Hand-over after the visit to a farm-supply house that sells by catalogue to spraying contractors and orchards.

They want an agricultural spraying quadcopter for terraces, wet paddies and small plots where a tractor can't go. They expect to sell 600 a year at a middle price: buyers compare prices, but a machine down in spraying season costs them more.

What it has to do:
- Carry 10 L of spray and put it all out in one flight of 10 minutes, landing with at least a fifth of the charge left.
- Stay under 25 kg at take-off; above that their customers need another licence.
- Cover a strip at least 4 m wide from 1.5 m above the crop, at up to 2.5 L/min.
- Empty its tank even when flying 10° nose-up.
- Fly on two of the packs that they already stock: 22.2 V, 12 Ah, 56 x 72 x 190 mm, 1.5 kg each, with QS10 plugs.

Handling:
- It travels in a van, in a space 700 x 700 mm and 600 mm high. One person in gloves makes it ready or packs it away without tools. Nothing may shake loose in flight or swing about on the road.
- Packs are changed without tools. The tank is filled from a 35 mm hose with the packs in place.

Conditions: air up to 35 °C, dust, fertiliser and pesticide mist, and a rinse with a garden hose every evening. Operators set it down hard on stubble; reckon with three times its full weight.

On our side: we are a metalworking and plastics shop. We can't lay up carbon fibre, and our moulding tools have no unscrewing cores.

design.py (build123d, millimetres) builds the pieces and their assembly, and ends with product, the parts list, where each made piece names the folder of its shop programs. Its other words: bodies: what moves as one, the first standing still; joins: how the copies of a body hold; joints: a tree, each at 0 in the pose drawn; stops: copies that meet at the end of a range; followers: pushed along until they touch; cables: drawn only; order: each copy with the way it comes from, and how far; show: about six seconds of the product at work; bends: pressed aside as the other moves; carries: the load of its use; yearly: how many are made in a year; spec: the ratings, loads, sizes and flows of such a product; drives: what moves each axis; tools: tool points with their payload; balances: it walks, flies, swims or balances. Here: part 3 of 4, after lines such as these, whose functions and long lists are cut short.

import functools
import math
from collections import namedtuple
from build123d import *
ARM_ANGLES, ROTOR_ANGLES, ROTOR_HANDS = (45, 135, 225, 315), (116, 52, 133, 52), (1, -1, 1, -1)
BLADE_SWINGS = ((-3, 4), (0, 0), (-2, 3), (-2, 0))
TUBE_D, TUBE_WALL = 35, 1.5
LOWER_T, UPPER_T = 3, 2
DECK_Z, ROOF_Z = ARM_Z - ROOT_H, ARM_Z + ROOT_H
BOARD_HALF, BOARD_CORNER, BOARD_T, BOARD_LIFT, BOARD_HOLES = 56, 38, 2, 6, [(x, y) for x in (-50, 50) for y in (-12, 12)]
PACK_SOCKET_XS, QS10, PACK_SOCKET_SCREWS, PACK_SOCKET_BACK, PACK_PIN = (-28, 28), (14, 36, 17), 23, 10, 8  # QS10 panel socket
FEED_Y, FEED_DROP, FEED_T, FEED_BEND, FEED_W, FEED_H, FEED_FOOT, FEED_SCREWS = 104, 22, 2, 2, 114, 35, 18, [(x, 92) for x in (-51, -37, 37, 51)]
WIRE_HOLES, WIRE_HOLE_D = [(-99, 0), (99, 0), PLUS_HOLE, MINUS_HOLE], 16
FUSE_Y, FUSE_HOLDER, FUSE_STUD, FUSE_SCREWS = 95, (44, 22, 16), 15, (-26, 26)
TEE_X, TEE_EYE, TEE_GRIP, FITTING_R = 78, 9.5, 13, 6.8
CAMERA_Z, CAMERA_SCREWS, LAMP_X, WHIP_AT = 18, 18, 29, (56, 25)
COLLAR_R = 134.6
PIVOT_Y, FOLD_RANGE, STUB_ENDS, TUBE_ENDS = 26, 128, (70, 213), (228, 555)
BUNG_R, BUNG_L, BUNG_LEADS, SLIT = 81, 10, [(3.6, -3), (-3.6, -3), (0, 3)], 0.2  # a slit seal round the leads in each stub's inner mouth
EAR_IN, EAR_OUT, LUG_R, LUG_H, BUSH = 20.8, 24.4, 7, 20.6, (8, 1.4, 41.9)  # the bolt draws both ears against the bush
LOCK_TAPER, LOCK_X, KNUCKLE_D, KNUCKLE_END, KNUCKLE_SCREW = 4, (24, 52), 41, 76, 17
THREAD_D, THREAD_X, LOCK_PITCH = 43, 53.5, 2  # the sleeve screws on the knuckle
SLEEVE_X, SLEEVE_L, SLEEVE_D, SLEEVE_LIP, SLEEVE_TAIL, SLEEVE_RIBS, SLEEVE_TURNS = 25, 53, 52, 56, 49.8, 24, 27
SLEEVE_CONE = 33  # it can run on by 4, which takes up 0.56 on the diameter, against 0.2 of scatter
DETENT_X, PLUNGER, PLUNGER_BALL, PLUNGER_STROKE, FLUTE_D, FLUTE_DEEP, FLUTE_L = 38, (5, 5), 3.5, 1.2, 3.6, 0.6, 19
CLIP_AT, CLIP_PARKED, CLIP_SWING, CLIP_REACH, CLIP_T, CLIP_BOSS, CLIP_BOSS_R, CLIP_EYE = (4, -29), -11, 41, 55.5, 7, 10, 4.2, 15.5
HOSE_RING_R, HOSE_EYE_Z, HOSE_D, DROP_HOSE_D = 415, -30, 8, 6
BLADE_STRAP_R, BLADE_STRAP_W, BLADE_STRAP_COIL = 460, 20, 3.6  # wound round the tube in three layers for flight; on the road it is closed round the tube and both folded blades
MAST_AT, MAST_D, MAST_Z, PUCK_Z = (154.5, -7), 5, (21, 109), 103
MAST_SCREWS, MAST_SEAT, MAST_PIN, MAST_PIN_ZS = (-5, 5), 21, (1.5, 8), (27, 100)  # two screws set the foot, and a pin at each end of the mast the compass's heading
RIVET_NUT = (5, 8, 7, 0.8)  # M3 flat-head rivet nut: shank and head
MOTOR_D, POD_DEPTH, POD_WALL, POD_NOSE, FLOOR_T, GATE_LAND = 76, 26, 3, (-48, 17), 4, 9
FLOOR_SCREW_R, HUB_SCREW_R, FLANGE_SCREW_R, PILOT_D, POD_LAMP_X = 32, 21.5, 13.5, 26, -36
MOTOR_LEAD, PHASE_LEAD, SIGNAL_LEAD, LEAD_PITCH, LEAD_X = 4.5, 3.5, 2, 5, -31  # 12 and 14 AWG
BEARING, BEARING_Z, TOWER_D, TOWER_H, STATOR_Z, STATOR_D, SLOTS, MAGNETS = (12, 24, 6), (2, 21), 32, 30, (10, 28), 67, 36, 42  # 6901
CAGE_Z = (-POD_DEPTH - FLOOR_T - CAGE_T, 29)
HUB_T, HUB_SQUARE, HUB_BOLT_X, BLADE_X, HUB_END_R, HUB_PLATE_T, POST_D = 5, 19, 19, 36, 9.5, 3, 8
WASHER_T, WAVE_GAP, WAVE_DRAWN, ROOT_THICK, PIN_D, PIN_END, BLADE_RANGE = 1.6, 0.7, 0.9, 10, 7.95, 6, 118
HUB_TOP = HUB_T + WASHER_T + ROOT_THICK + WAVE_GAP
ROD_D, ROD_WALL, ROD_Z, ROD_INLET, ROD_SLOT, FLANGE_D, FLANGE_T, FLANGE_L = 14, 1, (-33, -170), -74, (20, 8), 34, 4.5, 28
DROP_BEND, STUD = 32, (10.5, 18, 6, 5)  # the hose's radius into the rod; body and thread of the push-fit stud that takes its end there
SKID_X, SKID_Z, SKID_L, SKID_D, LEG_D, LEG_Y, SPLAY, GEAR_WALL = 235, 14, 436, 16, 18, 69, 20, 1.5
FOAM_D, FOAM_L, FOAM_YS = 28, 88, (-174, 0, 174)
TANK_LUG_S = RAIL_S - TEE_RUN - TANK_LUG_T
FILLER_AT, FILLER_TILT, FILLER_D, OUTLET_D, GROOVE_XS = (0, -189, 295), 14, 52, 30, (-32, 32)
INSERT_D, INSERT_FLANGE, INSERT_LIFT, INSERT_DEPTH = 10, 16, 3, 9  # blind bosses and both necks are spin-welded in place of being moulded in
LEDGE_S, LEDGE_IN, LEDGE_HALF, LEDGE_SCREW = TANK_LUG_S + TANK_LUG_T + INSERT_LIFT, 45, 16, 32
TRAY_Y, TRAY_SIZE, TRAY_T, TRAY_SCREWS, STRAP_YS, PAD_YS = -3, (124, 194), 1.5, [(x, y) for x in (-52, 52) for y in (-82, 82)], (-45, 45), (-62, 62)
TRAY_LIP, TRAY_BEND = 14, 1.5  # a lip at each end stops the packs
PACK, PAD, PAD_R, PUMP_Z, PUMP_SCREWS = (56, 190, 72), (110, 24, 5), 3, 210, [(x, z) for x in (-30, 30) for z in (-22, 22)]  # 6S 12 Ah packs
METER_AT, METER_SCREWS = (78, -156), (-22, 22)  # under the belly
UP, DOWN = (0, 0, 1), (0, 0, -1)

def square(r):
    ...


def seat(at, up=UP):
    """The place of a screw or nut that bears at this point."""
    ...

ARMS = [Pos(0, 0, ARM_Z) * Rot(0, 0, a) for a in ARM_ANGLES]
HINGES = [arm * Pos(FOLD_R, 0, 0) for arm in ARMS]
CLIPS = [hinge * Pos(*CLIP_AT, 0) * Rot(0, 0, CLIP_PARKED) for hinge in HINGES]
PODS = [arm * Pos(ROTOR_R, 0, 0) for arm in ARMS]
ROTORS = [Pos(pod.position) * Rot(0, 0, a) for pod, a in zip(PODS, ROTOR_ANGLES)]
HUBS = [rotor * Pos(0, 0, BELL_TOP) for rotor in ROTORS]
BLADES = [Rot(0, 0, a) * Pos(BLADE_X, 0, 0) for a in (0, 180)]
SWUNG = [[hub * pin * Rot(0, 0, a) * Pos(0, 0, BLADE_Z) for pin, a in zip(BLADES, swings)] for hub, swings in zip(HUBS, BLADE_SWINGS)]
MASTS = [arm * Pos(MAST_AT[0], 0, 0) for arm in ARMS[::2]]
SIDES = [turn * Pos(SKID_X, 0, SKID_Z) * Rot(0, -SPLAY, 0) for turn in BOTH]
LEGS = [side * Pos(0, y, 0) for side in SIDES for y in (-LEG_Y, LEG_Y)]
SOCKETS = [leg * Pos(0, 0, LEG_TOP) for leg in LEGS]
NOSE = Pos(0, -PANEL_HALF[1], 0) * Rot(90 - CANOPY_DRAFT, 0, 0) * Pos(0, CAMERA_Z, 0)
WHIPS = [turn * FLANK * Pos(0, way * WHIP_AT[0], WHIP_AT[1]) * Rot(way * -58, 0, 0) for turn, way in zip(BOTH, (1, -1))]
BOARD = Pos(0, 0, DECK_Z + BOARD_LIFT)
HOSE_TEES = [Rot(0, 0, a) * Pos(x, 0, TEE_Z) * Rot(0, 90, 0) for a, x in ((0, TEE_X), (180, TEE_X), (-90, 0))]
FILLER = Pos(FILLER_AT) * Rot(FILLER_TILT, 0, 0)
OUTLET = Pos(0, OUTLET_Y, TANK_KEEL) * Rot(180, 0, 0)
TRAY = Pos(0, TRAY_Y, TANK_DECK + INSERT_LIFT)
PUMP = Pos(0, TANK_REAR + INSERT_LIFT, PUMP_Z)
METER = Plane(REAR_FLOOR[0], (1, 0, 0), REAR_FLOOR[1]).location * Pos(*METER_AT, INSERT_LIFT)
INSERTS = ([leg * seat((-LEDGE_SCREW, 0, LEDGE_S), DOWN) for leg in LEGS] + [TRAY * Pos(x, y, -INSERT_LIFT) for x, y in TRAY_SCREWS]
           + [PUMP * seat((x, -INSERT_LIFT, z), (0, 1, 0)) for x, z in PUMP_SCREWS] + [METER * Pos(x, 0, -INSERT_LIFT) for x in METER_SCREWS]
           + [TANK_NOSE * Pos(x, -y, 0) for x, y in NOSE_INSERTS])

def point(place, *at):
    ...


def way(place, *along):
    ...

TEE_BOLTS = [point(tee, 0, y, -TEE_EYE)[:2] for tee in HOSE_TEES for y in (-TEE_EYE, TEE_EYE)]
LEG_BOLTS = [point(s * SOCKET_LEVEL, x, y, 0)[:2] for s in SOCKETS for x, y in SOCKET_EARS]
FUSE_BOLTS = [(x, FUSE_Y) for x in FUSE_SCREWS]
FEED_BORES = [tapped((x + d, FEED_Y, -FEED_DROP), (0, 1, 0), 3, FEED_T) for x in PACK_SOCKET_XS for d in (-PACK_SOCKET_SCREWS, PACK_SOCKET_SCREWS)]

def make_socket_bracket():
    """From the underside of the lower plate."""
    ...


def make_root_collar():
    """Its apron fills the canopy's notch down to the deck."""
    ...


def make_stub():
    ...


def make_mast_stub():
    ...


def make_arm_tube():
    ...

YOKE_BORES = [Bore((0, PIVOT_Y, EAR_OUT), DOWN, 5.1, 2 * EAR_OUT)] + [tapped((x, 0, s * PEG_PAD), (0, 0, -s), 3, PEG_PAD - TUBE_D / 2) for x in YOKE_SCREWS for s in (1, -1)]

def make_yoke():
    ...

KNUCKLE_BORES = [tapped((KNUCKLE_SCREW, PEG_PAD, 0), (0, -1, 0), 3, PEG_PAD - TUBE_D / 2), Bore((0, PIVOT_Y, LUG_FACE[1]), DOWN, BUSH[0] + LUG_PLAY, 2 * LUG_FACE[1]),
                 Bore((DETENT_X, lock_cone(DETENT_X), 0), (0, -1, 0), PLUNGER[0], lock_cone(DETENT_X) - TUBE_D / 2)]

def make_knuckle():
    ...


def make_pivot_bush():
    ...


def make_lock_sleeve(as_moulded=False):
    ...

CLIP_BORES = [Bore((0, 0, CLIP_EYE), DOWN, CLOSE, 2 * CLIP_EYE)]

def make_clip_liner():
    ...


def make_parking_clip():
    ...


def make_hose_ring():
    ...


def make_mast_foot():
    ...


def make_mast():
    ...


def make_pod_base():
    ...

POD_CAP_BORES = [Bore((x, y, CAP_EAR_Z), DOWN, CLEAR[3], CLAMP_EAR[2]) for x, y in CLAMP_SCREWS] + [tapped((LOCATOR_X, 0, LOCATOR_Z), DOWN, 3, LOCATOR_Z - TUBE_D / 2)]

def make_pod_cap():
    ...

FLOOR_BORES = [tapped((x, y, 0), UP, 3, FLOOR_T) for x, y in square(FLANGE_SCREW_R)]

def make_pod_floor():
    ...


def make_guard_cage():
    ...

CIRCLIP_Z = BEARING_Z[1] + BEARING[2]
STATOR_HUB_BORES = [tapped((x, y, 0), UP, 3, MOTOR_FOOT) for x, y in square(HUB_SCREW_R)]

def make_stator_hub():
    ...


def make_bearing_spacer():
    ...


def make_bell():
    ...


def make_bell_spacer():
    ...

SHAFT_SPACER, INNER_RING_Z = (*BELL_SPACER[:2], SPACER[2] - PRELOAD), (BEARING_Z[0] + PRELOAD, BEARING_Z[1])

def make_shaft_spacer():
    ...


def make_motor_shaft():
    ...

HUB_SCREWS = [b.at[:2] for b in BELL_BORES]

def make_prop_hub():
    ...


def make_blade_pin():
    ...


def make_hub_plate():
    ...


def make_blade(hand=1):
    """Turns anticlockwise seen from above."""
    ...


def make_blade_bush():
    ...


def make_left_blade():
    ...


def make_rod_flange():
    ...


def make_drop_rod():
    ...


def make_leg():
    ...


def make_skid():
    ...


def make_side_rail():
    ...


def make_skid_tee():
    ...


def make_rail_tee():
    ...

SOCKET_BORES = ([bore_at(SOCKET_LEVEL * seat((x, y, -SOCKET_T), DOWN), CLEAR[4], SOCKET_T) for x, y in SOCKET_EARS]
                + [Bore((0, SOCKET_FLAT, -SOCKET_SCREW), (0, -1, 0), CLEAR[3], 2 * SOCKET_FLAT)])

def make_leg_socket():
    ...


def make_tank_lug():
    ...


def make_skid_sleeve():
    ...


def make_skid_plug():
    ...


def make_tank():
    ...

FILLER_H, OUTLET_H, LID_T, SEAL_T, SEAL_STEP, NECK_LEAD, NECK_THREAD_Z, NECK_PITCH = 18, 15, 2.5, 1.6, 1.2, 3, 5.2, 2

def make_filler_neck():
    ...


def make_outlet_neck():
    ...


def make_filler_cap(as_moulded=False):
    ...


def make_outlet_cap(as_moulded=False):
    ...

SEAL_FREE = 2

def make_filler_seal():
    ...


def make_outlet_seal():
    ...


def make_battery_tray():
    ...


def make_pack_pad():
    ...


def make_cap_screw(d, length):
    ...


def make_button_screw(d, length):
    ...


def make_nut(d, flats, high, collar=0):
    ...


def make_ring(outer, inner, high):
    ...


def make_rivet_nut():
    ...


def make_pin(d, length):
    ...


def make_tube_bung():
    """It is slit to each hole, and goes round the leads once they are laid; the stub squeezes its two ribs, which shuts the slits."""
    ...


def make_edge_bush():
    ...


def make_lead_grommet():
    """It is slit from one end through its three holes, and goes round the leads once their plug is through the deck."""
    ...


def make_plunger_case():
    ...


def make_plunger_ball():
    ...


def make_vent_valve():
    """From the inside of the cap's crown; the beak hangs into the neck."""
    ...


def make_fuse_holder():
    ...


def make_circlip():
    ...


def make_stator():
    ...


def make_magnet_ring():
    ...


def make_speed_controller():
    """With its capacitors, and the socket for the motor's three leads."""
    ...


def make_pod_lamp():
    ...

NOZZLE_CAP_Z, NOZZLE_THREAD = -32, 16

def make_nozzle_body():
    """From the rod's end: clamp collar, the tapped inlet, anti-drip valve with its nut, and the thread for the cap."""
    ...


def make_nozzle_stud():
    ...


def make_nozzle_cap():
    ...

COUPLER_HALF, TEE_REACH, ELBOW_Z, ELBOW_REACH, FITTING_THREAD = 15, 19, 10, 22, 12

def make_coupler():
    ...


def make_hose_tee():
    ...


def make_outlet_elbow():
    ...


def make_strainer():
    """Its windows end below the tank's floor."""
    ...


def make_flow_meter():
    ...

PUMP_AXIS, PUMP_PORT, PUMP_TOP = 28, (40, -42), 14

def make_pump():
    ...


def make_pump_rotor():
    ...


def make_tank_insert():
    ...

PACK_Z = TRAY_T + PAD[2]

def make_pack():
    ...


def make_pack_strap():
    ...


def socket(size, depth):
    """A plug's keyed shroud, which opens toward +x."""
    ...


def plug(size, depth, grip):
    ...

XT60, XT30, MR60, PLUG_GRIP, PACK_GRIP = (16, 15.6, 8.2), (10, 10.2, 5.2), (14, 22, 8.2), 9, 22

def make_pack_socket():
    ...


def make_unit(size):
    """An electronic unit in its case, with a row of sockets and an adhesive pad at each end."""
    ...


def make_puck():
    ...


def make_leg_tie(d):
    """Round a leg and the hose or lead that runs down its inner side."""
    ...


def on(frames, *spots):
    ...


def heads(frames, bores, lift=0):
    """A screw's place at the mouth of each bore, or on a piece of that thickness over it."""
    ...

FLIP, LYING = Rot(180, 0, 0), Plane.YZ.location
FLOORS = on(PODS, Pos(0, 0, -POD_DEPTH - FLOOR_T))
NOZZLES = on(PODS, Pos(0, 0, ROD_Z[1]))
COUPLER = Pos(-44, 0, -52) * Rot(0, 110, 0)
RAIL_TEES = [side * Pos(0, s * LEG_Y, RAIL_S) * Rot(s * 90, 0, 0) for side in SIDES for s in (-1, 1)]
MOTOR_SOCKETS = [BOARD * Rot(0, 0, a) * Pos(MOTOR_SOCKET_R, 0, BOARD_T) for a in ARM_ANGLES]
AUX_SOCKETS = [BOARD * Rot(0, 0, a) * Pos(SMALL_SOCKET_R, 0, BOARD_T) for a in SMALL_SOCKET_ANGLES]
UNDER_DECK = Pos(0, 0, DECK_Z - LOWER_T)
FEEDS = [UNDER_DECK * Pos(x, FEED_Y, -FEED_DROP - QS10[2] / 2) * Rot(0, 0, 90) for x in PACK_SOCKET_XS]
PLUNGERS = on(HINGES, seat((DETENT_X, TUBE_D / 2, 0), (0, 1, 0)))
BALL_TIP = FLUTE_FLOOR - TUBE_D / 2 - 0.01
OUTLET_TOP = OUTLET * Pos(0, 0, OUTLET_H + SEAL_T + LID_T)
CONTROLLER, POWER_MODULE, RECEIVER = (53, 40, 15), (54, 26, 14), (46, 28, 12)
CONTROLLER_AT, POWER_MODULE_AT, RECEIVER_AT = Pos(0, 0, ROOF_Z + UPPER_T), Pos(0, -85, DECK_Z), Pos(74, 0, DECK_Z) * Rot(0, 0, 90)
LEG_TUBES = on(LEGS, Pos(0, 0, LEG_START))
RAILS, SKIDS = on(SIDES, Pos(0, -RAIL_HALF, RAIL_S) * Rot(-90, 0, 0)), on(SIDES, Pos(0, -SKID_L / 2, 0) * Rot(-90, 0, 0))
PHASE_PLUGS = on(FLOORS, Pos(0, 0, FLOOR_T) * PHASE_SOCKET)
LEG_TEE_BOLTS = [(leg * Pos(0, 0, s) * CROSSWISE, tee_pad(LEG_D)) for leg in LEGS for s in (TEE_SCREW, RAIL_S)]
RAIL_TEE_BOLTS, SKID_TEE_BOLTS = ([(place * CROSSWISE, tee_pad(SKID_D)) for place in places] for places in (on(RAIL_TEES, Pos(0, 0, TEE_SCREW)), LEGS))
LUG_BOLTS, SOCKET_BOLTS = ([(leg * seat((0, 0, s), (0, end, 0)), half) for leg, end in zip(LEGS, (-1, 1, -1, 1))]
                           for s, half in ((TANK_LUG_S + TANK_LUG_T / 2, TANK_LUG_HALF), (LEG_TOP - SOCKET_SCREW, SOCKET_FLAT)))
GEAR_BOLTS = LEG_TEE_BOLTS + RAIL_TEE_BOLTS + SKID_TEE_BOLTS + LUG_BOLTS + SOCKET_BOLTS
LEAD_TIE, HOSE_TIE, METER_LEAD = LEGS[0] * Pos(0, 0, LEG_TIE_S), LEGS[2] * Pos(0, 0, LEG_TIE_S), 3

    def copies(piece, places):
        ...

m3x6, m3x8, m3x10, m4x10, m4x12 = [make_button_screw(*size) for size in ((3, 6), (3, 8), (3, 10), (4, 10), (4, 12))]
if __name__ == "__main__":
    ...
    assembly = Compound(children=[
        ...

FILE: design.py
        *copies(make_ring(6, 3.2, BOARD_LIFT), [Pos(x, y, DECK_Z) for x, y in BOARD_HOLES]),  # Board spacer
        *copies(make_button_screw(3, 12), [BOARD * Pos(x, y, BOARD_T) for x, y in BOARD_HOLES]),  # Board screw
        *copies(socket(XT60, 8), MOTOR_SOCKETS),  # Motor socket
        *copies(plug(XT60, 8, PLUG_GRIP), MOTOR_SOCKETS),  # Motor plug
        *copies(socket(XT30, 6), AUX_SOCKETS),  # Small socket
        *copies(plug(XT30, 6, PLUG_GRIP), AUX_SOCKETS),  # Small plug
        UNDER_DECK * make_socket_bracket(),  # Socket bracket-1
        *copies(m3x6, on([UNDER_DECK], *[seat((*at, -FEED_T), DOWN) for at in FEED_SCREWS])),  # Socket bracket screw
        *copies(make_pack_socket(), FEEDS),  # Pack socket
        *copies(m3x6, heads([UNDER_DECK], FEED_BORES, 3)),  # Socket screw
        *copies(plug(QS10, 11, PACK_GRIP), FEEDS),  # Pack plug
        Pos(0, FUSE_Y, DECK_Z) * make_fuse_holder(),  # Main fuse-1
        *copies(m3x6, [Pos(*at, DECK_Z + 3) for at in FUSE_BOLTS]),  # Fuse screw
        CONTROLLER_AT * make_unit(CONTROLLER),  # Flight controller-1
        POWER_MODULE_AT * make_unit(POWER_MODULE),  # Power module-1
        RECEIVER_AT * make_unit(RECEIVER),  # Receiver-1
        *copies(make_mast_foot(), MASTS),  # Mast foot
        *copies(make_rivet_nut(), on(MASTS, *[Pos(x, 0, TUBE_D / 2) for x in MAST_SCREWS])),  # Mast nut
        *copies(m3x10, on(MASTS, *[Pos(x, 0, MAST_SEAT) for x in MAST_SCREWS])),  # Mast screw
        *copies(make_pin(*MAST_PIN), on(MASTS, *[seat((0, MAST_AT[1] - MAST_PIN[1] / 2, z), (0, 1, 0)) for z in MAST_PIN_ZS])),  # Mast pin
        *copies(make_mast(), on(MASTS, Pos(0, MAST_AT[1], MAST_Z[0]))),  # Mast
        *copies(make_puck(), on(MASTS, Pos(0, MAST_AT[1], PUCK_Z))),  # Satellite puck

        *copies(make_mast_stub(), on(ARMS[::2], Pos(STUB_ENDS[0], 0, 0) * LYING)),  # Mast stub
        *copies(make_stub(), on(ARMS[1::2], Pos(STUB_ENDS[0], 0, 0) * LYING)),  # Stub
        *copies(make_tube_bung(), on(ARMS, Pos(BUNG_R, 0, 0) * LYING)),  # Tube bung
        *copies(make_root_collar(), on(ARMS, Pos(COLLAR_R, 0, 0) * LYING)),  # Root collar
        *copies(make_yoke(), HINGES),  # Yoke
        *copies(m3x8, heads(HINGES, YOKE_BORES[1:])),  # Yoke screw
        *copies(make_knuckle(), HINGES),  # Knuckle
        *copies(m3x8, heads(HINGES, KNUCKLE_BORES[:1])),  # Knuckle screw
        *copies(make_plunger_case(), PLUNGERS),  # Lock plunger
        *copies(make_plunger_ball(), on(PLUNGERS, Pos(0, 0, BALL_TIP - PLUNGER_BALL / 2))),  # Lock ball
        *copies(make_pivot_bush(), on(HINGES, Pos(0, PIVOT_Y, -BUSH[2] / 2))),  # Pivot bush
        *copies(make_button_screw(5, 55), heads(HINGES, YOKE_BORES[:1])),  # Pivot bolt
        *copies(make_nut(5, 8, 4.7, 6.2), on(HINGES, Pos(0, PIVOT_Y, -EAR_OUT) * FLIP)),  # Pivot nut
        *copies(make_lock_sleeve(), on(HINGES, Pos(SLEEVE_X, 0, 0) * LYING)),  # Lock sleeve
        *copies(make_parking_clip(), CLIPS),  # Parking clip
        *copies(make_clip_liner(), CLIPS),  # Clip liner
        *copies(make_button_screw(3, 35), heads(CLIPS, CLIP_BORES)),  # Clip screw
        *copies(make_nut(3, 5.5, 2.4, 4), on(CLIPS, Pos(0, 0, -CLIP_EYE) * FLIP)),  # Clip nut
        *copies(make_arm_tube(), on(ARMS, Pos(TUBE_ENDS[0], 0, 0) * LYING)),  # Arm tube
        *copies(make_edge_bush(), on(ARMS, Pos(TUBE_ENDS[0], 0, 0) * LYING, Pos(TUBE_ENDS[1], 0, 0) * LYING * FLIP)),  # Edge bush
        *copies(make_hose_ring(), on(ARMS, Pos(HOSE_RING_R, 0, 0) * LYING)),  # Hose ring
        *copies(make_ring(TUBE_D + 2 * BLADE_STRAP_COIL, TUBE_D, BLADE_STRAP_W), on(ARMS, Pos(BLADE_STRAP_R, 0, 0) * LYING)),  # Blade strap

        *copies(make_pod_base(), PODS),  # Pod base
        *copies(make_pod_cap(), PODS),  # Pod cap
        *copies(make_cap_screw(3, 12), heads(PODS, POD_CAP_BORES[:4])),  # Clamp screw
        *copies(m3x6, heads(PODS, POD_CAP_BORES[4:])),  # Locating screw
        *copies(make_stator_hub(), PODS),  # Stator hub
        *copies(m3x8, heads(PODS, STATOR_HUB_BORES, POD_WALL)),  # Motor screw
        *copies(make_lead_grommet(), on(PODS, Pos(LEAD_X, 0, 0))),  # Lead grommet
        *copies(make_stator(), PODS),  # Stator
        *copies(make_ring(BEARING[1], 16.4, BEARING[2]), on(PODS, *[Pos(0, 0, z) for z in BEARING_Z])),  # Bearing outer ring
        *copies(make_ring(15.8, BEARING[0], BEARING[2]), on(PODS, *[Pos(0, 0, z) for z in INNER_RING_Z])),  # Bearing inner ring
        *copies(make_bearing_spacer(), on(PODS, Pos(0, 0, BEARING_Z[0] + BEARING[2]))),  # Bearing spacer
        *copies(make_circlip(), on(PODS, Pos(0, 0, CIRCLIP_Z))),  # Circlip
        *copies(make_magnet_ring(), ROTORS),  # Magnet ring
        *copies(make_bell(), ROTORS),  # Bell
        *copies(make_motor_shaft(), ROTORS),  # Motor shaft
        *copies(make_bell_spacer(), on(ROTORS, Pos(0, 0, CIRCLIP_Z))),  # Bell spacer
        *copies(make_shaft_spacer(), on(ROTORS, Pos(0, 0, INNER_RING_Z[0] + BEARING[2]))),  # Shaft spacer
        *copies(make_ring(15, 5.3, 1.2), on(ROTORS, Pos(0, 0, INNER_RING_Z[0] - 1.2))),  # End washer
        *copies(make_button_screw(5, 10), on(ROTORS, Pos(0, 0, INNER_RING_Z[0] - 1.2) * FLIP)),  # End screw
        *copies(make_pod_floor(), FLOORS),  # Pod floor
        *copies(make_speed_controller(), on(FLOORS, Pos(0, 0, FLOOR_T))),  # Speed controller
        *copies(plug(MR60, 8, PLUG_GRIP), PHASE_PLUGS),  # Phase plug
        *copies(make_pod_lamp(), on(FLOORS, Pos(POD_LAMP_X, 0, 0))),  # Pod lamp
        *copies(m3x10, on(FLOORS, *[seat((*at, 0), DOWN) for at in square(FLOOR_SCREW_R)[1:3]])),  # Floor screw
        *copies(make_guard_cage(), PODS),  # Guard cage
        *copies(make_button_screw(3, 16), on(PODS, *[seat((*at, CAGE_Z[0]), DOWN) for at in square(FLOOR_SCREW_R)[::3]])),  # Cage screw
        *copies(make_rod_flange(), FLOORS),  # Rod flange
        *copies(m3x8, heads(FLOORS, FLOOR_BORES, FLANGE_T)),  # Flange screw
        *copies(make_drop_rod(), NOZZLES),  # Drop rod
        *copies(make_nozzle_body(), NOZZLES),  # Nozzle body
        *copies(make_nozzle_stud(), NOZZLES),  # Nozzle stud
        *copies(make_nozzle_cap(), on(NOZZLES, Pos(0, 0, NOZZLE_CAP_Z))),  # Nozzle cap
        *copies(make_coupler(), on(PODS, COUPLER)),  # Hose coupler
        *copies(make_ring(13.6, HOSE_D, 3), on(PODS, COUPLER * Pos(0, 0, COUPLER_HALF), COUPLER * Pos(0, 0, -COUPLER_HALF - 3))),  # Release ring

        *copies(make_prop_hub(), HUBS),  # Prop hub
        *copies(make_cap_screw(3, 10), on(HUBS, *[Pos(*at, HUB_T) for at in HUB_SCREWS])),  # Hub screw
        *copies(make_blade_pin(), on(HUBS, *BLADES)),  # Blade pin
        *copies(make_ring(16, 8.4, WASHER_T), on(HUBS, *[b * Pos(0, 0, HUB_T) for b in BLADES])),  # Blade washer
        *copies(make_ring(16, 8.4, WAVE_DRAWN), on(HUBS, *[b * Pos(0, 0, HUB_TOP - WAVE_DRAWN) for b in BLADES])),  # Wave washer
        *copies(make_blade(), SWUNG[0] + SWUNG[2]),  # Blade
        *copies(make_left_blade(), SWUNG[1] + SWUNG[3]),  # Left blade
        *copies(make_blade_bush(), sum(SWUNG, [])),  # Blade bush
        *copies(make_hub_plate(), on(HUBS, Pos(0, 0, HUB_TOP))),  # Hub plate
        *copies(make_cap_screw(4, 12), on(HUBS, *[Pos(x, 0, HUB_TOP + HUB_PLATE_T) for x in (-HUB_BOLT_X, HUB_BOLT_X)])),  # Hub bolt

        *copies(make_leg_socket(), SOCKETS),  # Leg socket
        *copies(make_ring(9, 4.3, 0.8), heads(SOCKETS, SOCKET_BORES[:2])),  # Leg socket washer
        *copies(m4x12, heads(SOCKETS, SOCKET_BORES[:2], 0.8)),  # Leg socket screw
        *copies(make_leg(), LEG_TUBES),  # Leg
        *copies(make_side_rail(), RAILS),  # Side rail
        *copies(make_skid(), SKIDS),  # Skid
        LEAD_TIE * make_leg_tie(METER_LEAD),  # Lead tie-1
        HOSE_TIE * make_leg_tie(HOSE_D + 1),  # Hose tie-1
        *copies(make_rail_tee(), RAIL_TEES),  # Rail tee
        *copies(make_skid_tee(), LEGS),  # Skid tee
        *copies(make_tank_lug(), on(LEGS, Pos(0, 0, TANK_LUG_S))),  # Tank lug
        *copies(make_button_screw(3, 30), [place * Pos(0, 0, half) for place, half in GEAR_BOLTS]),  # Gear bolt
        *copies(make_nut(3, 5.5, 2.4, 4), [place * Pos(0, 0, -half) * FLIP for place, half in GEAR_BOLTS]),  # Gear nut
        *copies(make_skid_sleeve(), on(SIDES, *[Pos(0, y - FOAM_L / 2, 0) * Rot(-90, 0, 0) for y in FOAM_YS])),  # Skid sleeve
        *copies(make_skid_plug(), on(SIDES, *[seat((0, s * SKID_L / 2, 0), (0, s, 0)) for s in (-1, 1)])),  # Skid plug

        Pos(0, 0, 0) * make_tank(),  # Tank-1
        *copies(make_tank_insert(), INSERTS),  # Tank insert
        *copies(make_button_screw(4, 20), on(LEGS, seat((-LEDGE_SCREW, 0, TANK_LUG_S), DOWN))),  # Tank screw
        FILLER * make_filler_neck(),  # Filler neck-1
        FILLER * Pos(0, 0, FILLER_H - SEAL_FREE + SEAL_T) * make_filler_seal(),  # Filler seal-1
        FILLER * make_filler_cap(),  # Filler cap-1
        FILLER * Pos(0, 0, FILLER_H + SEAL_T) * make_vent_valve(),  # Vent valve-1
        OUTLET * make_outlet_neck(),  # Outlet neck-1
        OUTLET * Pos(0, 0, OUTLET_H - SEAL_FREE + SEAL_T) * make_outlet_seal(),  # Outlet seal-1
        OUTLET * make_outlet_cap(),  # Outlet cap-1
        OUTLET_TOP * make_outlet_elbow(),  # Outlet elbow-1
        OUTLET_TOP * Pos(0, 0, -LID_T) * FLIP * make_strainer(),  # Strainer-1
        METER * make_flow_meter(),  # Flow meter-1
        *copies(m4x12, [METER * Pos(x, 0, 3) for x in METER_SCREWS]),  # Meter screw
        PUMP * make_pump(),  # Pump-1
        PUMP * Pos(0, PUMP_AXIS, PUMP_TOP) * make_pump_rotor(),  # Pump rotor-1
        *copies(m4x12, [PUMP * seat((x, 3, z), (0, 1, 0)) for x, z in PUMP_SCREWS]),  # Pump screw
        *copies(make_hose_tee(), HOSE_TEES),  # Hose tee
        *copies(make_button_screw(3, 16), [seat((*at, DECK_Z - LOWER_T - TEE_GRIP), DOWN) for at in TEE_BOLTS]),  # Tee screw
        TRAY * make_battery_tray(),  # Battery tray-1
        *copies(m4x10, [TRAY * Pos(x, y, TRAY_T) for x, y in TRAY_SCREWS]),  # Tray screw
        *copies(make_pack_pad(), [TRAY * Pos(0, y, TRAY_T) for y in PAD_YS]),  # Pack pad
        *copies(make_pack(), [TRAY * Pos(s * PACK[0] / 2, 0, PACK_Z) for s in (-1, 1)]),  # Pack
        *copies(make_pack_strap(), [TRAY * Pos(0, y, 0) for y in STRAP_YS]),  # Pack strap
    ])


# ---- Product

def made(name, material, finish, **more):
    return {name: {"folder": name.lower().replace(" ", "_"), "material": material, "finish": finish, **more}}


def bought(name, what, finish=None, material=None, grams=None, **more):
    given = {"finish": finish, "material": material, "grams": grams}
    return {name: {"bought": what, **{key: value for key, value in given.items() if value}, **more}}


def screws(what, finish, *names):
    return {name: {"bought": what, "finish": finish} for name in names}


def thread(male, d, pitch, start, end):
    return [{"male": male, "d": d, "pitch": pitch, "from": start, "to": end}]


PAINTED, TIE, DETENT = "#18181a paint", "cable tie 3 x 150", "knurled press-in spring ball plunger 5 x 5, stroke 1.2, 10 to 20 N"
ALU, NYLON, BLACK, ANODISED, STEEL, DARK = "aluminium 6061-T6", "PA6-GF30", "#1b1b1d plastic", "#18181a anodised", "stainless steel", "blackened steel"
MOTOR, CAMERA_UNIT, PUMP_UNIT = "frameless outrunner motor 6718, 36N42P, 135 rpm/V, 44.4 V 2100 W", "FPV camera with two lamps, 12 V 6 W", "diaphragm pump with brushless motor and driver, 44.4 V 60 W, 4 L/min, 5 bar"
pieces = {
    **made("Lower plate", ALU, ANODISED), **made("Upper plate", ALU, ANODISED), **made("Root saddle", ALU, ANODISED), **made("Root cap", ALU, ANODISED),
    **made("Canopy bracket", "aluminium 5052-H32", ANODISED), **made("Canopy", "ASA", "#b00c1c plastic"), **made("Distribution board", "FR4", "black plastic"),
    **made("Socket bracket", "aluminium 5052-H32", ANODISED), **made("Mast foot", NYLON, BLACK), **made("Mast", "aluminium 7075-T6", ANODISED),
    **made("Stub", ALU, ANODISED), **made("Mast stub", ALU, ANODISED), **made("Arm tube", ALU, ANODISED),
    **made("Root collar", "rubber EPDM", "black rubber"), **made("Hose ring", "rubber EPDM", "black rubber"),
    **made("Yoke", NYLON, BLACK), **made("Knuckle", NYLON, BLACK, threads=thread(True, THREAD_D, LOCK_PITCH, [KNUCKLE_END, 0, 0], [THREAD_X, 0, 0])),
    **made("Pivot bush", "stainless steel 304", STEEL), **made("Parking clip", "PA6", BLACK), **made("Clip liner", "rubber EPDM", "black rubber"),
    **made("Lock sleeve", NYLON, BLACK, threads=thread(False, THREAD_D, LOCK_PITCH, [0, 0, SLEEVE_CONE], [0, 0, SLEEVE_L])),
    **made("Pod base", "aluminium A380", PAINTED), **made("Pod cap", "aluminium A380", PAINTED), **made("Pod floor", ALU, ANODISED), **made("Guard cage", NYLON, BLACK),
    **made("Stator hub", ALU, "aluminium"), **made("Bearing spacer", ALU, "aluminium"), **made("Bell", ALU, ANODISED), **made("Bell spacer", ALU, "aluminium"),
    **made("Shaft spacer", ALU, "aluminium"), **made("Motor shaft", "stainless steel 420", STEEL), **made("Blade pin", "stainless steel 303", STEEL),
    **made("Prop hub", ALU, ANODISED), **made("Hub plate", ALU, ANODISED), **made("Blade", NYLON, BLACK), **made("Left blade", NYLON, BLACK),
    **made("Rod flange", NYLON, BLACK), **made("Drop rod", ALU, ANODISED),
    **made("Leg socket", NYLON, BLACK), **made("Rail tee", NYLON, BLACK), **made("Skid tee", NYLON, BLACK), **made("Leg", ALU, ANODISED), **made("Side rail", ALU, ANODISED),
    **made("Skid", ALU, "aluminium"), **made("Skid sleeve", "foam", "black rubber"), **made("Skid plug", "rubber EPDM", "black rubber"),
    **made("Tank", "HDPE", "#e4e2e0 plastic"), **made("Tank lug", ALU, ANODISED), **made("Battery tray", "aluminium 5052-H32", ANODISED), **made("Pack pad", "foam", "black rubber"),
    **made("Filler neck", "HDPE", "#e4e2e0 plastic", threads=thread(True, FILLER_D, NECK_PITCH, [0, 0, FILLER_H], [0, 0, NECK_THREAD_Z])),
    **made("Filler cap", "PP", "#dcdde2 plastic", threads=thread(False, FILLER_D, NECK_PITCH, [0, 0, NECK_THREAD_Z], [0, 0, FILLER_H])),
    **made("Outlet neck", "HDPE", "#e4e2e0 plastic", threads=thread(True, OUTLET_D, NECK_PITCH, [0, 0, OUTLET_H], [0, 0, NECK_THREAD_Z])),
    **made("Outlet cap", "PP", "#dcdde2 plastic", threads=thread(False, OUTLET_D, NECK_PITCH, [0, 0, NECK_THREAD_Z], [0, 0, OUTLET_H])),
    **made("Filler seal", "rubber EPDM", "black rubber"), **made("Outlet seal", "rubber EPDM", "black rubber"),

    # Screws in metal without a locknut go in with medium threadlocker, the end screws with high-strength; no join says so
    **screws("ISO7380 M3x6", STEEL, "Bracket screw", "Socket bracket screw", "Socket screw", "Fuse screw", "Locating screw"),
    **screws("ISO7380 M3x8", STEEL, "Plate screw", "Camera screw", "Yoke screw", "Knuckle screw", "Motor screw", "Flange screw"),
    **screws("ISO7380 M3x10", STEEL, "Floor screw", "Mast screw"), **screws("ISO7380 M3x12", STEEL, "Board screw"),
    **screws("ISO7380 M3x16", STEEL, "Tee screw", "Cage screw"), **screws("ISO7380 M3x30", STEEL, "Gear bolt"), **screws("ISO7380 M3x35", STEEL, "Clip screw"),
    **screws("ISO7380 M4x10", STEEL, "Saddle screw", "Tray screw"), **screws("ISO7380 M4x30", STEEL, "Root screw"),
    **screws("ISO7380 M4x12", STEEL, "Leg socket screw", "Pump screw", "Meter screw"), **screws("ISO7380 M4x20", STEEL, "Tank screw"),
    **screws("ISO7380 M5x10", STEEL, "End screw"), **screws("ISO7380 M5x55", STEEL, "Pivot bolt"),
    **screws("ISO4762 M3x6", DARK, "Canopy screw"), **screws("ISO4762 M3x10", STEEL, "Hub screw"), **screws("ISO4762 M3x12", STEEL, "Clamp screw"),
    **screws("ISO4762 M4x12", STEEL, "Hub bolt"),
    **bought("Pivot nut", "ISO7040 M5"), **bought("Clip nut", "ISO10511 M3"), **bought("Gear nut", "ISO10511 M3"), **bought("Antenna nut", "ISO4035 M6x0.75"),
    **bought("Clinch nut", "CLINCH M4"), **bought("Leg socket washer", "ISO7089 M4", STEEL), **bought("Blade washer", "NYLON M8", BLACK),
    **bought("Mast nut", "knurled flat-head blind rivet nut M3", STEEL, "stainless steel 304", 0.8, threads=thread(False, 3, 0.5, [0, 0, RIVET_NUT[3]], [0, 0, -RIVET_NUT[1]])),
    **bought("Root dowel", "ISO2338 4x8", STEEL), **bought("Mast pin", "spring pin ISO 8752 1.5 x 8", STEEL, "stainless spring steel 301", 0.1),
    **bought("Blade bush", "plain bush 8 x 14 x 10, knurled outside", "bronze", "phosphor bronze", 9),
    **bought("Wave washer", "light wave washer spring 8.4 x 16 x 0.2, 1.5 high when free, 30 N at 0.7", STEEL, "stainless spring steel 301", 0.3, flexible=True),
    **bought("Bearing outer ring", "BEARING 6901"), **bought("Bearing inner ring", "BEARING 6901"),
    **bought("Circlip", "circlip DIN 472 24x1.2", DARK, "spring steel", 1, flexible=True),
    **bought("End washer", "washer ISO 7093 M5", STEEL, "stainless steel 304", 1.5),
    **bought("Wire grommet", "membrane grommet for a 16 mm hole in 3 mm sheet", "black rubber", "rubber EPDM", 1),
    **bought("Deck seal", "self-adhesive closed-cell EPDM foam strip 4 x 3", "black rubber", "foam", 1.5),
    **bought("Vent mesh", "self-adhesive water-repellent vent patch 14 x 0.3 for an 8 mm hole, woven polyester, 160 rayl", BLACK, "PET", 0.05),
    **bought("Tube bung", "split sealing insert for a 32 mm bore, three leads", "black rubber", "rubber EPDM", 8),
    **bought("Lock plunger", DETENT, STEEL, "stainless steel 303", 0.4), **bought("Lock ball", DETENT, STEEL, "stainless steel 420", 0.2),
    **bought("Edge bush", "open end bush for tube 35 x 1.5", BLACK, "PA6", 2.5),
    **bought("Lead grommet", "split grommet for a 9.2 x 23.4 slot, three 3.5 mm leads", "black rubber", "rubber EPDM", 1.2),
    **bought("Vent valve", "duckbill vent valve for a 5 mm hole", "#dcdde2 plastic", "silicone", 0.3),
    **bought("Main fuse", "bolt-down time-lag fuse 175 A 58 V in its holder", BLACK, "PA6-GF30", 30),
    **bought("Board spacer", "nylon spacer 6x3.2x6", BLACK, "PA6", 0.2),
    **bought("Stator", MOTOR, "copper", "electrical steel M270-35A", 300), **bought("Magnet ring", MOTOR, PAINTED, "mild steel S235", 145),
    **bought("Speed controller", "potted brushless speed controller, 12S 80 A, with current limit, CAN telemetry and MR60 socket", BLACK, "aluminium 6061-T6", 78),
    **bought("Phase plug", "MR60-M three-pole plug, 60 A", "yellow plastic", "PA6", 5),
    **bought("Pod lamp", "LED position lamp 5 V 1 W", "#e8e6dc plastic", "PC", 5),
    **bought("Flight controller", "flight controller with IMU, barometer, CAN and two-level low-battery failsafe, 5 V 3 W, on its adhesive pad", ANODISED, "aluminium 6061-T6", 87),
    **bought("Power module", "power module 44.4 V to 5 V and 12 V, 30 W, fused, with two voltage-sense inputs and CAN", ANODISED, "aluminium 6061-T6", 41),

    **bought("Receiver", "2.4 GHz control and video receiver, 5 V 2 W", BLACK, "ABS", 20),
    **bought("Satellite puck", "GNSS receiver with compass, 5 V 0.5 W", "white plastic", "ABS", 40),
    **bought("Whip antenna", "2.4 GHz elbow whip antenna, bulkhead", BLACK, "ABS", 8, threads=thread(True, 6, 0.75, [0, 0, 0], [-7, 0, 0])),
    **bought("Camera", CAMERA_UNIT, BLACK, "ABS", 55, threads=[t for x in (-CAMERA_SCREWS, CAMERA_SCREWS) for t in thread(False, 3, 0.5, [x, 4, 0], [x, 4, 8])]),
    **bought("Camera lens", CAMERA_UNIT, "#30343c plastic", "glass", 1), **bought("Head lamp", CAMERA_UNIT, "#f4eedc plastic", "PC", 1),
    **bought("Lead tie", TIE, BLACK, "PA6", 0.4, flexible=True), **bought("Hose tie", TIE, BLACK, "PA6", 0.4, flexible=True),
    **bought("Motor socket", "XT60PW-F socket, 60 A", "yellow plastic", "PA6", 5), **bought("Motor plug", "XT60-M plug, 60 A", "yellow plastic", "PA6", 4),
    **bought("Small socket", "XT30PW-F socket, 15 A", "yellow plastic", "PA6", 2), **bought("Small plug", "XT30U-M plug, 15 A", "yellow plastic", "PA6", 1),
    **bought("Pack socket", "QS10 panel socket, 180 A, 300 A peak", BLACK, "PA6", 30), **bought("Pack plug", "QS10 anti-spark plug, 180 A, 300 A peak", BLACK, "PA6", 28),
    **bought("Pack", "lithium polymer pack 6S 22.2 V 12 Ah 25C, with thermistor and a protection board that cuts off charging only", "#2a2a2e plastic", "PVC", 1500),
    **bought("Pack strap", "hook-and-loop strap 20 x 450", "black fabric", "fabric", 9, flexible=True),
    **bought("Blade strap", "hook-and-loop strap 20 x 350", "black fabric", "fabric", 7, flexible=True),
    **bought("Tank insert", "spin-weld boss with a blind, knurled brass M4 insert", "#e4e2e0 plastic", "HDPE", 3,
             threads=thread(False, 4, 0.7, [0, 0, INSERT_LIFT], [0, 0, -INSERT_DEPTH])),
    **bought("Pump", PUMP_UNIT, BLACK, "PA6-GF30", 270), **bought("Pump rotor", PUMP_UNIT, PAINTED, "mild steel S235", 70),
    **bought("Flow meter", "turbine flow meter 0.3 to 6 L/min, 5 V, 8 mm push-fit", BLACK, "acetal (POM)", 35),
    **bought("Outlet elbow", "bulkhead push-fit elbow M12 to 8 mm, with bonded seal", BLACK, "acetal (POM)", 12, threads=thread(True, FITTING_THREAD, 1.5, [0, 0, 0], [0, 0, -11])),
    **bought("Strainer", "suction strainer 50 mesh, M12", "white plastic", "PP", 4, threads=thread(False, FITTING_THREAD, 1.5, [0, 0, 0], [0, 0, 9])),
    **bought("Hose tee", "push-fit tee 8 mm, with fixing holes", BLACK, "acetal (POM)", 9),
    **bought("Hose coupler", "push-fit reducer 8 to 6 mm", BLACK, "acetal (POM)", 5),
    **bought("Release ring", "push-fit reducer 8 to 6 mm", "#2038b0 plastic", "acetal (POM)", 0.3),
    **bought("Nozzle body", "nozzle body with anti-drip diaphragm, M6 inlet and 14 mm clamp", BLACK, "PP", 28,
             threads=thread(True, NOZZLE_THREAD, 1.5, [0, 0, NOZZLE_CAP_Z + 2], [0, 0, NOZZLE_CAP_Z - 7]) + thread(False, STUD[2], 1, [0, 0, 0], [0, 0, -STUD[3] - 2])),
    **bought("Nozzle stud", "round-bodied push-fit stud M6 to 6 mm, with sealing ring, 10 bar", STEEL, "stainless steel 316", 6, threads=thread(True, STUD[2], 1, [0, 0, 0], [0, 0, -STUD[3]])),
    **bought("Nozzle cap", "nozzle cap with flat-fan tip 110-015", "#0f8a50 plastic", "acetal (POM)", 6, threads=thread(False, NOZZLE_THREAD, 1.5, [0, 0, 2], [0, 0, -7])),
}


def named(piece, each=1, k=0):
    """The copies of a piece that belong to the k-th arm, side or set."""
    return [f"{piece}-{k * each + i + 1}" for i in range(each)]


def one(piece, k=0):
    return f"{piece}-{k + 1}"


def blade(k, i):
    return f"{'Blade' if ROTOR_HANDS[k] > 0 else 'Left blade'}-{k // 2 * 2 + i + 1}"


def bush(k, i):
    return named("Blade bush", 2, k)[i]


def stub(k):
    return one("Stub" if k % 2 else "Mast stub", k // 2)


def all_of(k, counts):
    return [copy for piece, each in counts.items() for copy in named(piece, each, k)]


def put(names, come=None, travel=40, **more):
    return {"put": [names] if isinstance(names, str) else names, **({"from": list(come), "travel": travel} if come else {}), **more}


def group(name, come, travel, *steps):
    return [{"group": name, "steps": list(steps)}, put("@" + name, come, travel)]


ON_ARM = {"Knuckle": 1, "Knuckle screw": 1, "Lock plunger": 1, "Arm tube": 1, "Edge bush": 2, "Hose ring": 1, "Blade strap": 1, "Pod base": 1, "Pod cap": 1, "Clamp screw": 4, "Locating screw": 1,
          "Stator hub": 1, "Motor screw": 4, "Lead grommet": 1, "Stator": 1, "Bearing outer ring": 2, "Bearing spacer": 1, "Circlip": 1,
          "Pod floor": 1, "Speed controller": 1, "Phase plug": 1, "Pod lamp": 1, "Floor screw": 2, "Guard cage": 1, "Cage screw": 2,
          "Rod flange": 1, "Flange screw": 4, "Drop rod": 1, "Nozzle body": 1, "Nozzle stud": 1, "Nozzle cap": 1, "Hose coupler": 1, "Release ring": 2}
ON_ROTOR = {"Magnet ring": 1, "Bell": 1, "Bell spacer": 1, "Shaft spacer": 1, "Motor shaft": 1, "Bearing inner ring": 2, "End washer": 1, "End screw": 1,
            "Prop hub": 1, "Hub screw": 4, "Blade pin": 2, "Blade washer": 2, "Wave washer": 2, "Hub plate": 1, "Hub bolt": 2}
bodies, joints, stops, followers, drives, bends = {"frame": ["Lower plate-1"]}, [], [], [], [], []
UNLOCKED = 360 * SLEEVE_TURNS  # the sleeve is off its thread after nine turns, and slides the rest of the way
# For transport each hub stands across its arm, and both blades point inward
HUB_PARKED = [(arm - rotor) % 180 - 90 for arm, rotor in zip(ARM_ANGLES, ROTOR_ANGLES)]
BLADE_PARKED = [math.copysign(95, math.sin(math.radians(rotor + turn - arm))) for arm, rotor, turn in zip(ARM_ANGLES, ROTOR_ANGLES, HUB_PARKED)]


def parked(k):
    return {f"rotor {k + 1}": HUB_PARKED[k], f"blade {k + 1}a": BLADE_PARKED[k] - BLADE_SWINGS[k][0], f"blade {k + 1}b": -BLADE_PARKED[k] - BLADE_SWINGS[k][1]}


for k in range(4):
    n, after = k + 1, (k + 1) % 4
    bodies |= {f"arm {n}": all_of(k, ON_ARM), f"sleeve {n}": [one("Lock sleeve", k)], f"ball {n}": [one("Lock ball", k)],
               f"clip {n}": all_of(k, {"Parking clip": 1, "Clip liner": 1, "Clip screw": 1, "Clip nut": 1}), f"rotor {n}": all_of(k, ON_ROTOR)}
    # The four arms are swung in together, each behind its neighbour. Straight, the sleeve holds an arm; folded, the neighbour's clip does
    joints += [
        {"name": f"fold {n}", "type": "hinge", "on": "frame", "moves": f"arm {n}", "at": point(HINGES[k], 0, PIVOT_Y, 0), "axis": UP, "range": [0, FOLD_RANGE],
         "holds_by": [one("Lock sleeve", k), one("Yoke", k)],
         "after": {**parked(k), **parked(after), f"lock {n}": UNLOCKED, f"lock {after + 1}": UNLOCKED, f"clip {after + 1}": -CLIP_SWING, f"fold {after + 1}": 70}},
        {"name": f"lock {n}", "type": "screw", "on": f"arm {n}", "moves": f"sleeve {n}", "at": point(HINGES[k], SLEEVE_X, 0, 0), "axis": way(ARMS[k], 1, 0, 0),
         "pitch": LOCK_PITCH, "range": [0, UNLOCKED], "comes_out": True, "holds_by": [one("Lock ball", k), one("Lock sleeve", k)]},
        {"name": f"detent {n}", "type": "slide", "on": f"arm {n}", "moves": f"ball {n}", "at": point(PLUNGERS[k], 0, 0, PLUNGER[1] / 2), "axis": way(PLUNGERS[k], *UP),
         "range": [PLUNGER[1] - BALL_TIP, PLUNGER[1] + PLUNGER_STROKE - BALL_TIP]},
        {"name": f"clip {n}", "type": "hinge", "on": "frame", "moves": f"clip {n}", "at": point(CLIPS[k]), "axis": UP, "range": [-CLIP_SWING, 0],
         "holds_by": [one("Parking clip", k), one("Yoke", k)]},
        {"name": f"rotor {n}", "type": "hinge", "on": f"arm {n}", "moves": f"rotor {n}", "at": point(PODS[k], 0, 0, TOWER_H / 2), "axis": UP}]
    for i, letter in enumerate("ab"):
        bodies[f"blade {n}{letter}"] = [blade(k, i), bush(k, i)]
        joints.append({"name": f"blade {n}{letter}", "type": "hinge", "on": f"rotor {n}", "moves": f"blade {n}{letter}", "at": point(SWUNG[k][i]), "axis": UP,
                       "range": [s * BLADE_RANGE - BLADE_SWINGS[k][i] for s in (-1, 1)], "holds_by": [named("Wave washer", 2, k)[i], blade(k, i)]})
    stops += [{"joint": f"fold {n}", "at": at, "between": [one(piece, k), one("Yoke", k)]} for at, piece in ((0, "Arm tube"), (FOLD_RANGE, "Knuckle"))]
    followers.append({"joint": f"detent {n}", "between": [one("Lock ball", k), one("Lock sleeve", k)], "toward": 1})
    stops.append({"joint": f"clip {n}", "at": -CLIP_SWING, "between": [one("Parking clip", k), one("Yoke", k)]})
    bends.append([one("Clip liner", after), one("Arm tube", k)])
    # 0.071 N m/A: 2.2 N m at 31 A for good, 3.8 at 54 A. A rotor hovers the full aircraft with 56 N at 3,500 rpm and 1.8 N m, and gives 108 N at 4,850 rpm and 3.4 N m
    drives.append({"joint": f"rotor {n}", "by": [one("Stator", k), one("Magnet ring", k)], "rated": 2.2, "peak": 3.8, "speed": 31200})
bodies |= {"pump rotor": ["Pump rotor-1"], "filler cap": ["Filler cap-1", "Filler seal-1", "Vent valve-1"]}
joints.append({"name": "filler", "type": "screw", "on": "frame", "moves": "filler cap", "at": point(FILLER), "axis": way(FILLER, *UP), "pitch": NECK_PITCH, "range": [0, 3600],
               "comes_out": True})
joints.append({"name": "pump", "type": "hinge", "on": "frame", "moves": "pump rotor", "at": point(PUMP, 0, PUMP_AXIS, PUMP_TOP), "axis": UP})
# The four tips pass 1.5 L/min at 1.2 bar and 3 L/min at 5 bar; 110-02 tips take the pump's full 4 L/min
drives.append({"joint": "pump", "by": ["Pump-1", "Pump rotor-1"], "rated": 0.15, "peak": 0.3, "speed": 18000})

# Electronics sit on foam tape and speed controllers on thermal adhesive ("glue"); plugs are pushed into their sockets ("press"); rivet nuts are upset ("crimp")
joins = [["Flight controller-1", "Upper plate-1", "glue"], ["Power module-1", "Lower plate-1", "glue"], ["Receiver-1", "Lower plate-1", "glue"],
         ["Filler seal-1", "Filler cap-1", "press"], ["Filler neck-1", "Tank-1", "weld"], ["Outlet neck-1", "Tank-1", "weld"],
         ["Vent valve-1", "Filler cap-1", "press"], ["Lead tie-1", "Leg-1", "tie"], ["Hose tie-1", "Leg-3", "tie"], ["Deck seal-1", "Lower plate-1", "glue"],
         ["Vent mesh-1", "Lower plate-1", "glue"],
         *[[insert, "Tank-1", "weld"] for insert in named("Tank insert", len(INSERTS))],
         *[[copy, "Lower plate-1", "press"] for copy in named("Clinch nut", len(LEG_BOLTS)) + named("Root dowel", 4) + named("Wire grommet", len(WIRE_HOLES))]]
for k in range(4):
    joins += [[one("Root collar", k), stub(k), "press"], [one("Yoke", k), stub(k), "glue"], [one("Tube bung", k), stub(k), "press"]]
    joins += [[one(fitting, k), one("Leg", k), "glue"] for fitting in ("Leg socket", "Rail tee", "Skid tee")]
    joins += [[one("Rail tee", k), one("Side rail", k // 2), "glue"], [one("Skid tee", k), one("Skid", k // 2), "glue"]]
    joins += [[copy, stub(k), "clamp"] for copy in named("Root saddle", 2, k) + named("Root cap", 2, k)]
    joins += [[one(a, k), one(b, k), how] for a, b, how in (
        ("Knuckle", "Arm tube", "glue"), ("Lock plunger", "Knuckle", "press"), ("Hose ring", "Arm tube", "press"), ("Blade strap", "Arm tube", "tie"),
        ("Pod base", "Arm tube", "clamp"), ("Pod cap", "Arm tube", "clamp"), ("Lead grommet", "Pod base", "press"),
        ("Stator", "Stator hub", "glue"), ("Circlip", "Stator hub", "snap"), ("Magnet ring", "Bell", "glue"), ("Motor shaft", "Bell", "press"),
        ("Speed controller", "Pod floor", "glue"), ("Phase plug", "Speed controller", "press"), ("Pod lamp", "Pod floor", "glue"),
        ("Clip liner", "Parking clip", "glue"), ("Drop rod", "Rod flange", "glue"), ("Nozzle body", "Drop rod", "clamp"), ("Motor plug", "Motor socket", "press"))]
    joins += [[copy, one(b, k), "press"] for a, b in (("Bearing outer ring", "Stator hub"), ("Bearing inner ring", "Motor shaft"), ("Edge bush", "Arm tube")) for copy in named(a, 2, k)]
    joins += [[blade(k, i), bush(k, i), "overmould"] for i in range(2)]
    joins += [[one("Motor socket", k), "Distribution board-1", "solder"], [one("Skid plug", k), one("Skid", k // 2), "press"]]
for k in range(2):
    joins += [[one("Mast", k), one("Mast foot", k), "glue"], [one("Satellite puck", k), one("Mast", k), "glue"], [one("Small socket", k), "Distribution board-1", "solder"],
              [one("Small plug", k), one("Small socket", k), "press"], [one("Pack plug", k), one("Pack socket", k), "press"], [one("Pack pad", k), "Battery tray-1", "glue"]]
    joins += [[nut, one("Mast stub", k), "crimp"] for nut in named("Mast nut", 2, k)] + [[pin, one("Mast", k), "press"] for pin in named("Mast pin", 2, k)]
    joins += [[one("Pack strap", k), held, "tie"] for held in named("Pack", 2)]
    joins += [[sleeve, one("Skid", k), "press"] for sleeve in named("Skid sleeve", 3, k)]


def bolted(*bolts):
    """The steps for gear bolts that go in the same way, and for their nuts."""
    return [put([one(piece, GEAR_BOLTS.index(bolt)) for bolt in bolts], way(bolts[0][0], 0, 0, s), travel) for piece, s, travel in (("Gear bolt", 1, 35), ("Gear nut", -1, 10))]


def gear_steps(k):
    up, down, aft, fore = (way(SIDES[k], *v) for v in (UP, DOWN, (0, 1, 0), (0, -1, 0)))
    tees, rail_tees, sleeves, plugs, (i, j) = named("Skid tee", 2, k), named("Rail tee", 2, k), named("Skid sleeve", 3, k), named("Skid plug", 2, k), (2 * k, 2 * k + 1)
    skid = group(f"skid {k + 1}", down, 40,
                 put(one("Skid", k)), put(sleeves[1], aft, 280), put(tees[0], fore, 180), put(tees[1], aft, 180), *bolted(SKID_TEE_BOLTS[i], SKID_TEE_BOLTS[j]),
                 put(sleeves[0], fore, 100), put(sleeves[2], aft, 100), put(plugs[0], fore, 20), put(plugs[1], aft, 20))
    gear = group(f"gear {k + 1}", down, 40,
                 put(one("Side rail", k)), put(rail_tees[0], fore, 40), put(rail_tees[1], aft, 40), *bolted(RAIL_TEE_BOLTS[i], RAIL_TEE_BOLTS[j]), put(named("Leg", 2, k), up, 280),
                 put(named("Tank lug", 2, k), down, 250), *bolted(LUG_BOLTS[i]), *bolted(LUG_BOLTS[j]), *skid, *bolted(*LEG_TEE_BOLTS[4 * k:4 * k + 4]))
    return gear + bolted(SOCKET_BOLTS[i]) + bolted(SOCKET_BOLTS[j])


def tank_screws(k):
    return put(named("Tank screw", 2, k), way(SIDES[k], *DOWN), 25)


def tank_steps():
    """Once its bosses and necks are welded, each tank is tried for leaks with air at 0.2 bar."""
    neck_way = way(FILLER, *UP)
    outlet = group("outlet", DOWN, 60, put("Outlet cap-1"), put("Outlet seal-1", UP, 25), put("Outlet elbow-1", DOWN, 20), put("Strainer-1", UP, 25))
    filler = group("filler", neck_way, 30, put("Filler cap-1"), put(["Filler seal-1", "Vent valve-1"], way(FILLER, *DOWN), 25))
    return group("tank", (-1, 0, 0), 300,
                 put("Tank-1"), *[put(one("Tank insert", k), way(place, *UP), 40) for k, place in enumerate(INSERTS)],
                 put("Filler neck-1", neck_way, 15), put("Outlet neck-1", DOWN, 15), *outlet, *filler,
                 put("Flow meter-1", way(METER, *UP), 15), put(named("Meter screw", 2), way(METER, *UP), 25), put(["Pump-1", "Pump rotor-1"], (0, 1, 0), 20),
                 put(named("Pump screw", 4), (0, 1, 0), 15), put("Battery tray-1", UP, 45), put(named("Tray screw", 4), UP, 15), put(named("Pack pad", 2), UP, 15))


def pod_steps(k):
    """The motor's plug goes down through the deck's slot ahead of it, and the grommet is then wrapped round the leads."""
    outer, inner = named("Bearing outer ring", 2, k), named("Bearing inner ring", 2, k)
    bell = group(f"bell {k + 1}", UP, 40, put(one("Bell", k)), put(one("Magnet ring", k), DOWN, 15), put(one("Motor shaft", k), UP, 45))
    motor = group(f"motor {k + 1}", UP, 15,
                  put(one("Stator hub", k)), put([outer[0], inner[0]], UP, 35), put([one("Bearing spacer", k), one("Shaft spacer", k)], UP, 30),
                  put([outer[1], inner[1]], UP, 15), put(one("Circlip", k), UP, 10), put(one("Stator", k), UP, 30), put(one("Bell spacer", k), UP, 10), *bell,
                  put(one("End washer", k), DOWN, 10), put(one("End screw", k), DOWN, 15))
    floor = group(f"floor {k + 1}", DOWN, 25, put(one("Pod floor", k)), put(one("Speed controller", k), UP, 10), put(one("Pod lamp", k), DOWN, 10),
                  put(one("Phase plug", k), way(PHASE_PLUGS[k], 1, 0, 0), 25))
    return group(f"pod {k + 1}", DOWN, 70,
                 put(one("Pod base", k)), *motor, put(named("Motor screw", 4, k), DOWN, 35), put(one("Lead grommet", k), DOWN, 30),
                 *floor, put(named("Floor screw", 2, k), DOWN, 12), put(one("Guard cage", k), DOWN, 70), put(named("Cage screw", 2, k), DOWN, 20),
                 put(one("Rod flange", k), DOWN, 15), put(named("Flange screw", 4, k), DOWN, 35))


def arm_steps(k):
    """As the pod comes on, its leads are drawn through tube and stub with their plugs; the bung goes round them last."""
    out, inward, left, right = (way(ARMS[k], *v) for v in ((1, 0, 0), (-1, 0, 0), (0, 1, 0), (0, -1, 0)))
    yoke_screws, bushes = named("Yoke screw", 4, k), named("Edge bush", 2, k)
    mast_nuts = [] if k % 2 else [put(named("Mast nut", 2, k // 2), UP, 12)]
    nozzle = group(f"nozzle {k + 1}", DOWN, 25, put(one("Nozzle body", k)), put(one("Nozzle stud", k), UP, 25))  # the hose is drawn through the rod and pushed into the stud first
    outer = group(f"outer arm {k + 1}", left, 70, put(one("Knuckle", k)), put(one("Pivot bush", k), UP, 45), put(one("Arm tube", k), out, 80),
                  put(one("Knuckle screw", k), left, 10), put([one("Lock plunger", k), one("Lock ball", k)], left, 10), put(bushes[0], inward, 25), put(bushes[1], out, 15))
    return group(f"whole arm {k + 1}", UP, 50,
                 put(stub(k)), *mast_nuts, put(one("Root collar", k), inward, 85), put(one("Yoke", k), out, 55),
                 put(yoke_screws[::2], UP, 10), put(yoke_screws[1::2], DOWN, 10),
                 *outer, put(one("Pivot bolt", k), UP, 60), put(one("Pivot nut", k), DOWN, 10), put(one("Lock sleeve", k), out, 320), put(one("Hose ring", k), out, 155),
                 *group(f"clip {k + 1}", right, 25, put(one("Parking clip", k)), put(one("Clip liner", k), way(CLIPS[k], 0, -1, 0), 10)), put(one("Clip screw", k), UP, 45),
                 put(one("Clip nut", k), DOWN, 10),
                 *pod_steps(k), put(one("Pod cap", k), UP, 25), put(named("Clamp screw", 4, k) + [one("Locating screw", k)], UP, 15),
                 put(one("Tube bung", k), inward, 25), put(one("Drop rod", k), DOWN, 30), *nozzle, put(one("Nozzle cap", k), DOWN, 15))


def propeller_steps(k):
    """Blades are weighed and paired within 0.1 g; each bell, and then each whole rotor, is balanced to G6.3 with putty under the bell's lid."""
    blades = [step for i in range(2) for step in group(f"bushed {blade(k, i)}", UP, 20, put(bush(k, i)), put(blade(k, i), UP, 15))]
    return [put(one("Prop hub", k), UP, 15), put(named("Hub screw", 4, k), UP, 20), put(named("Blade pin", 2, k), UP, 20), put(named("Blade washer", 2, k), UP, 15),
            *blades, put(named("Wave washer", 2, k), UP, 10), put(one("Hub plate", k), UP, 10), put(named("Hub bolt", 2, k), UP, 15)]


NOSE_OUT, PACK_WAY = way(NOSE, *UP), [[0, 0, TRAY_LIP - PACK_Z + 1], [0, 260, 0]]
# For service each mast comes off by two screws and the canopy lifts off on its slack leads; the pack plugs pull straight aft, the packs lift over the tray's lip and slide out aft,
# and their straps stay in the tray; a pod's floor drops by 30 on the slack in the arm tube, and with the phase plug pulled and the grommet out the motor comes off with its plug;
# a controller's leads draw out through the arm once the stub is unclamped and its bung pulled; the tank drops out between the legs once its lugs are unbolted and slid down them
order = [put("Lower plate-1"), put(named("Clinch nut", len(LEG_BOLTS)) + named("Root dowel", 4) + named("Wire grommet", len(WIRE_HOLES)), UP, 10), put("Deck seal-1", DOWN, 10),
         put("Vent mesh-1", UP, 10), put(named("Root saddle", 8), UP, 10),
         put(named("Saddle screw", 16), DOWN, 15), put(named("Canopy bracket", 4), UP, 10), put(named("Bracket screw", 4), UP, 20),
         put(named("Board spacer", 4), UP, 10), *group("board", UP, 30, put("Distribution board-1"), put(named("Motor socket", 4) + named("Small socket", 2), UP, 10)),
         put(named("Board screw", 4), UP, 15),
         *[put(one("Motor plug", k), way(ARMS[k], 1, 0, 0), 9) for k in range(4)], *[put(one("Small plug", k), way(AUX_SOCKETS[k], 1, 0, 0), 7) for k in range(2)],
         put(["Main fuse-1", "Power module-1", "Receiver-1"], UP, 25), put(named("Fuse screw", 2), UP, 10),
         put("Socket bracket-1", DOWN, 15), put(named("Socket bracket screw", len(FEED_SCREWS)), DOWN, 10),
         put(named("Pack socket", 2), (0, -1, 0), 20), put(named("Socket screw", len(FEED_BORES)), (0, -1, 0), 10),
         put(named("Hose tee", 3), DOWN, 15), put(named("Tee screw", 6), DOWN, 20),
         put(named("Leg socket", 4), DOWN, 15), put(named("Leg socket washer", 8), DOWN, 10), put(named("Leg socket screw", 8), DOWN, 15),
         *gear_steps(0), *tank_steps(), tank_screws(0), *gear_steps(1), tank_screws(1), *[step for k in range(4) for step in arm_steps(k)],
         put(named("Root cap", 8), UP, 25), put(named("Root screw", 16), UP, 35), put("Upper plate-1", UP, 15), put(named("Plate screw", 16), UP, 10),
         put("Flight controller-1", UP, 10),
         *[put([one("Hose coupler", k), *named("Release ring", 2, k)], DOWN, 30) for k in range(4)],
         *group("canopy", UP, 110, put("Canopy-1"), put(["Camera-1", "Camera lens-1", *named("Head lamp", 2)], NOSE_OUT, 20), put(named("Camera screw", 2), way(NOSE, *DOWN), 12),
                *[put(one(piece, k), way(WHIPS[k], s, 0, 0), 12) for k in range(2) for piece, s in (("Whip antenna", 1), ("Antenna nut", -1))]),
         *[put(named("Canopy screw", 2, k), way(WHIPS[k], 1, 0, 0), 10) for k in range(2)],
         put(named("Mast foot", 2), UP, 20), put(named("Mast screw", 4), UP, 25), put(named("Mast", 2), UP, 20), put(named("Satellite puck", 2), UP, 20),
         *[put(named("Mast pin", 2, k), way(MASTS[k], 0, -1, 0), 30) for k in range(2)], put(["Lead tie-1", "Hose tie-1", *named("Blade strap", 4)], in_place="tied"),
         *[step for k in range(4) for step in propeller_steps(k)],
         put("Pack-1", path=PACK_WAY), put("Pack-2", path=PACK_WAY), put(named("Pack strap", 2), in_place="tied"), put(named("Pack plug", 2), (0, 1, 0), 15)]


def cable(d, finish, first, last, *stops):
    """A lead or hose through (body, point) stops; it leaves along first and arrives along last."""
    spots = [Vector(at) for _, at in stops]
    ways = [Vector(first), *((b - a).normalized() + (c - b).normalized() for a, b, c in zip(spots, spots[1:], spots[2:])), Vector(last)]
    return {"d": d, "finish": finish, "through": [[body, list(at), list(w.normalized())] for (body, _), at, w in zip(stops, spots, ways)]}


def via(body, place, *spots):
    return [(body, point(place, *at)) for at in spots]
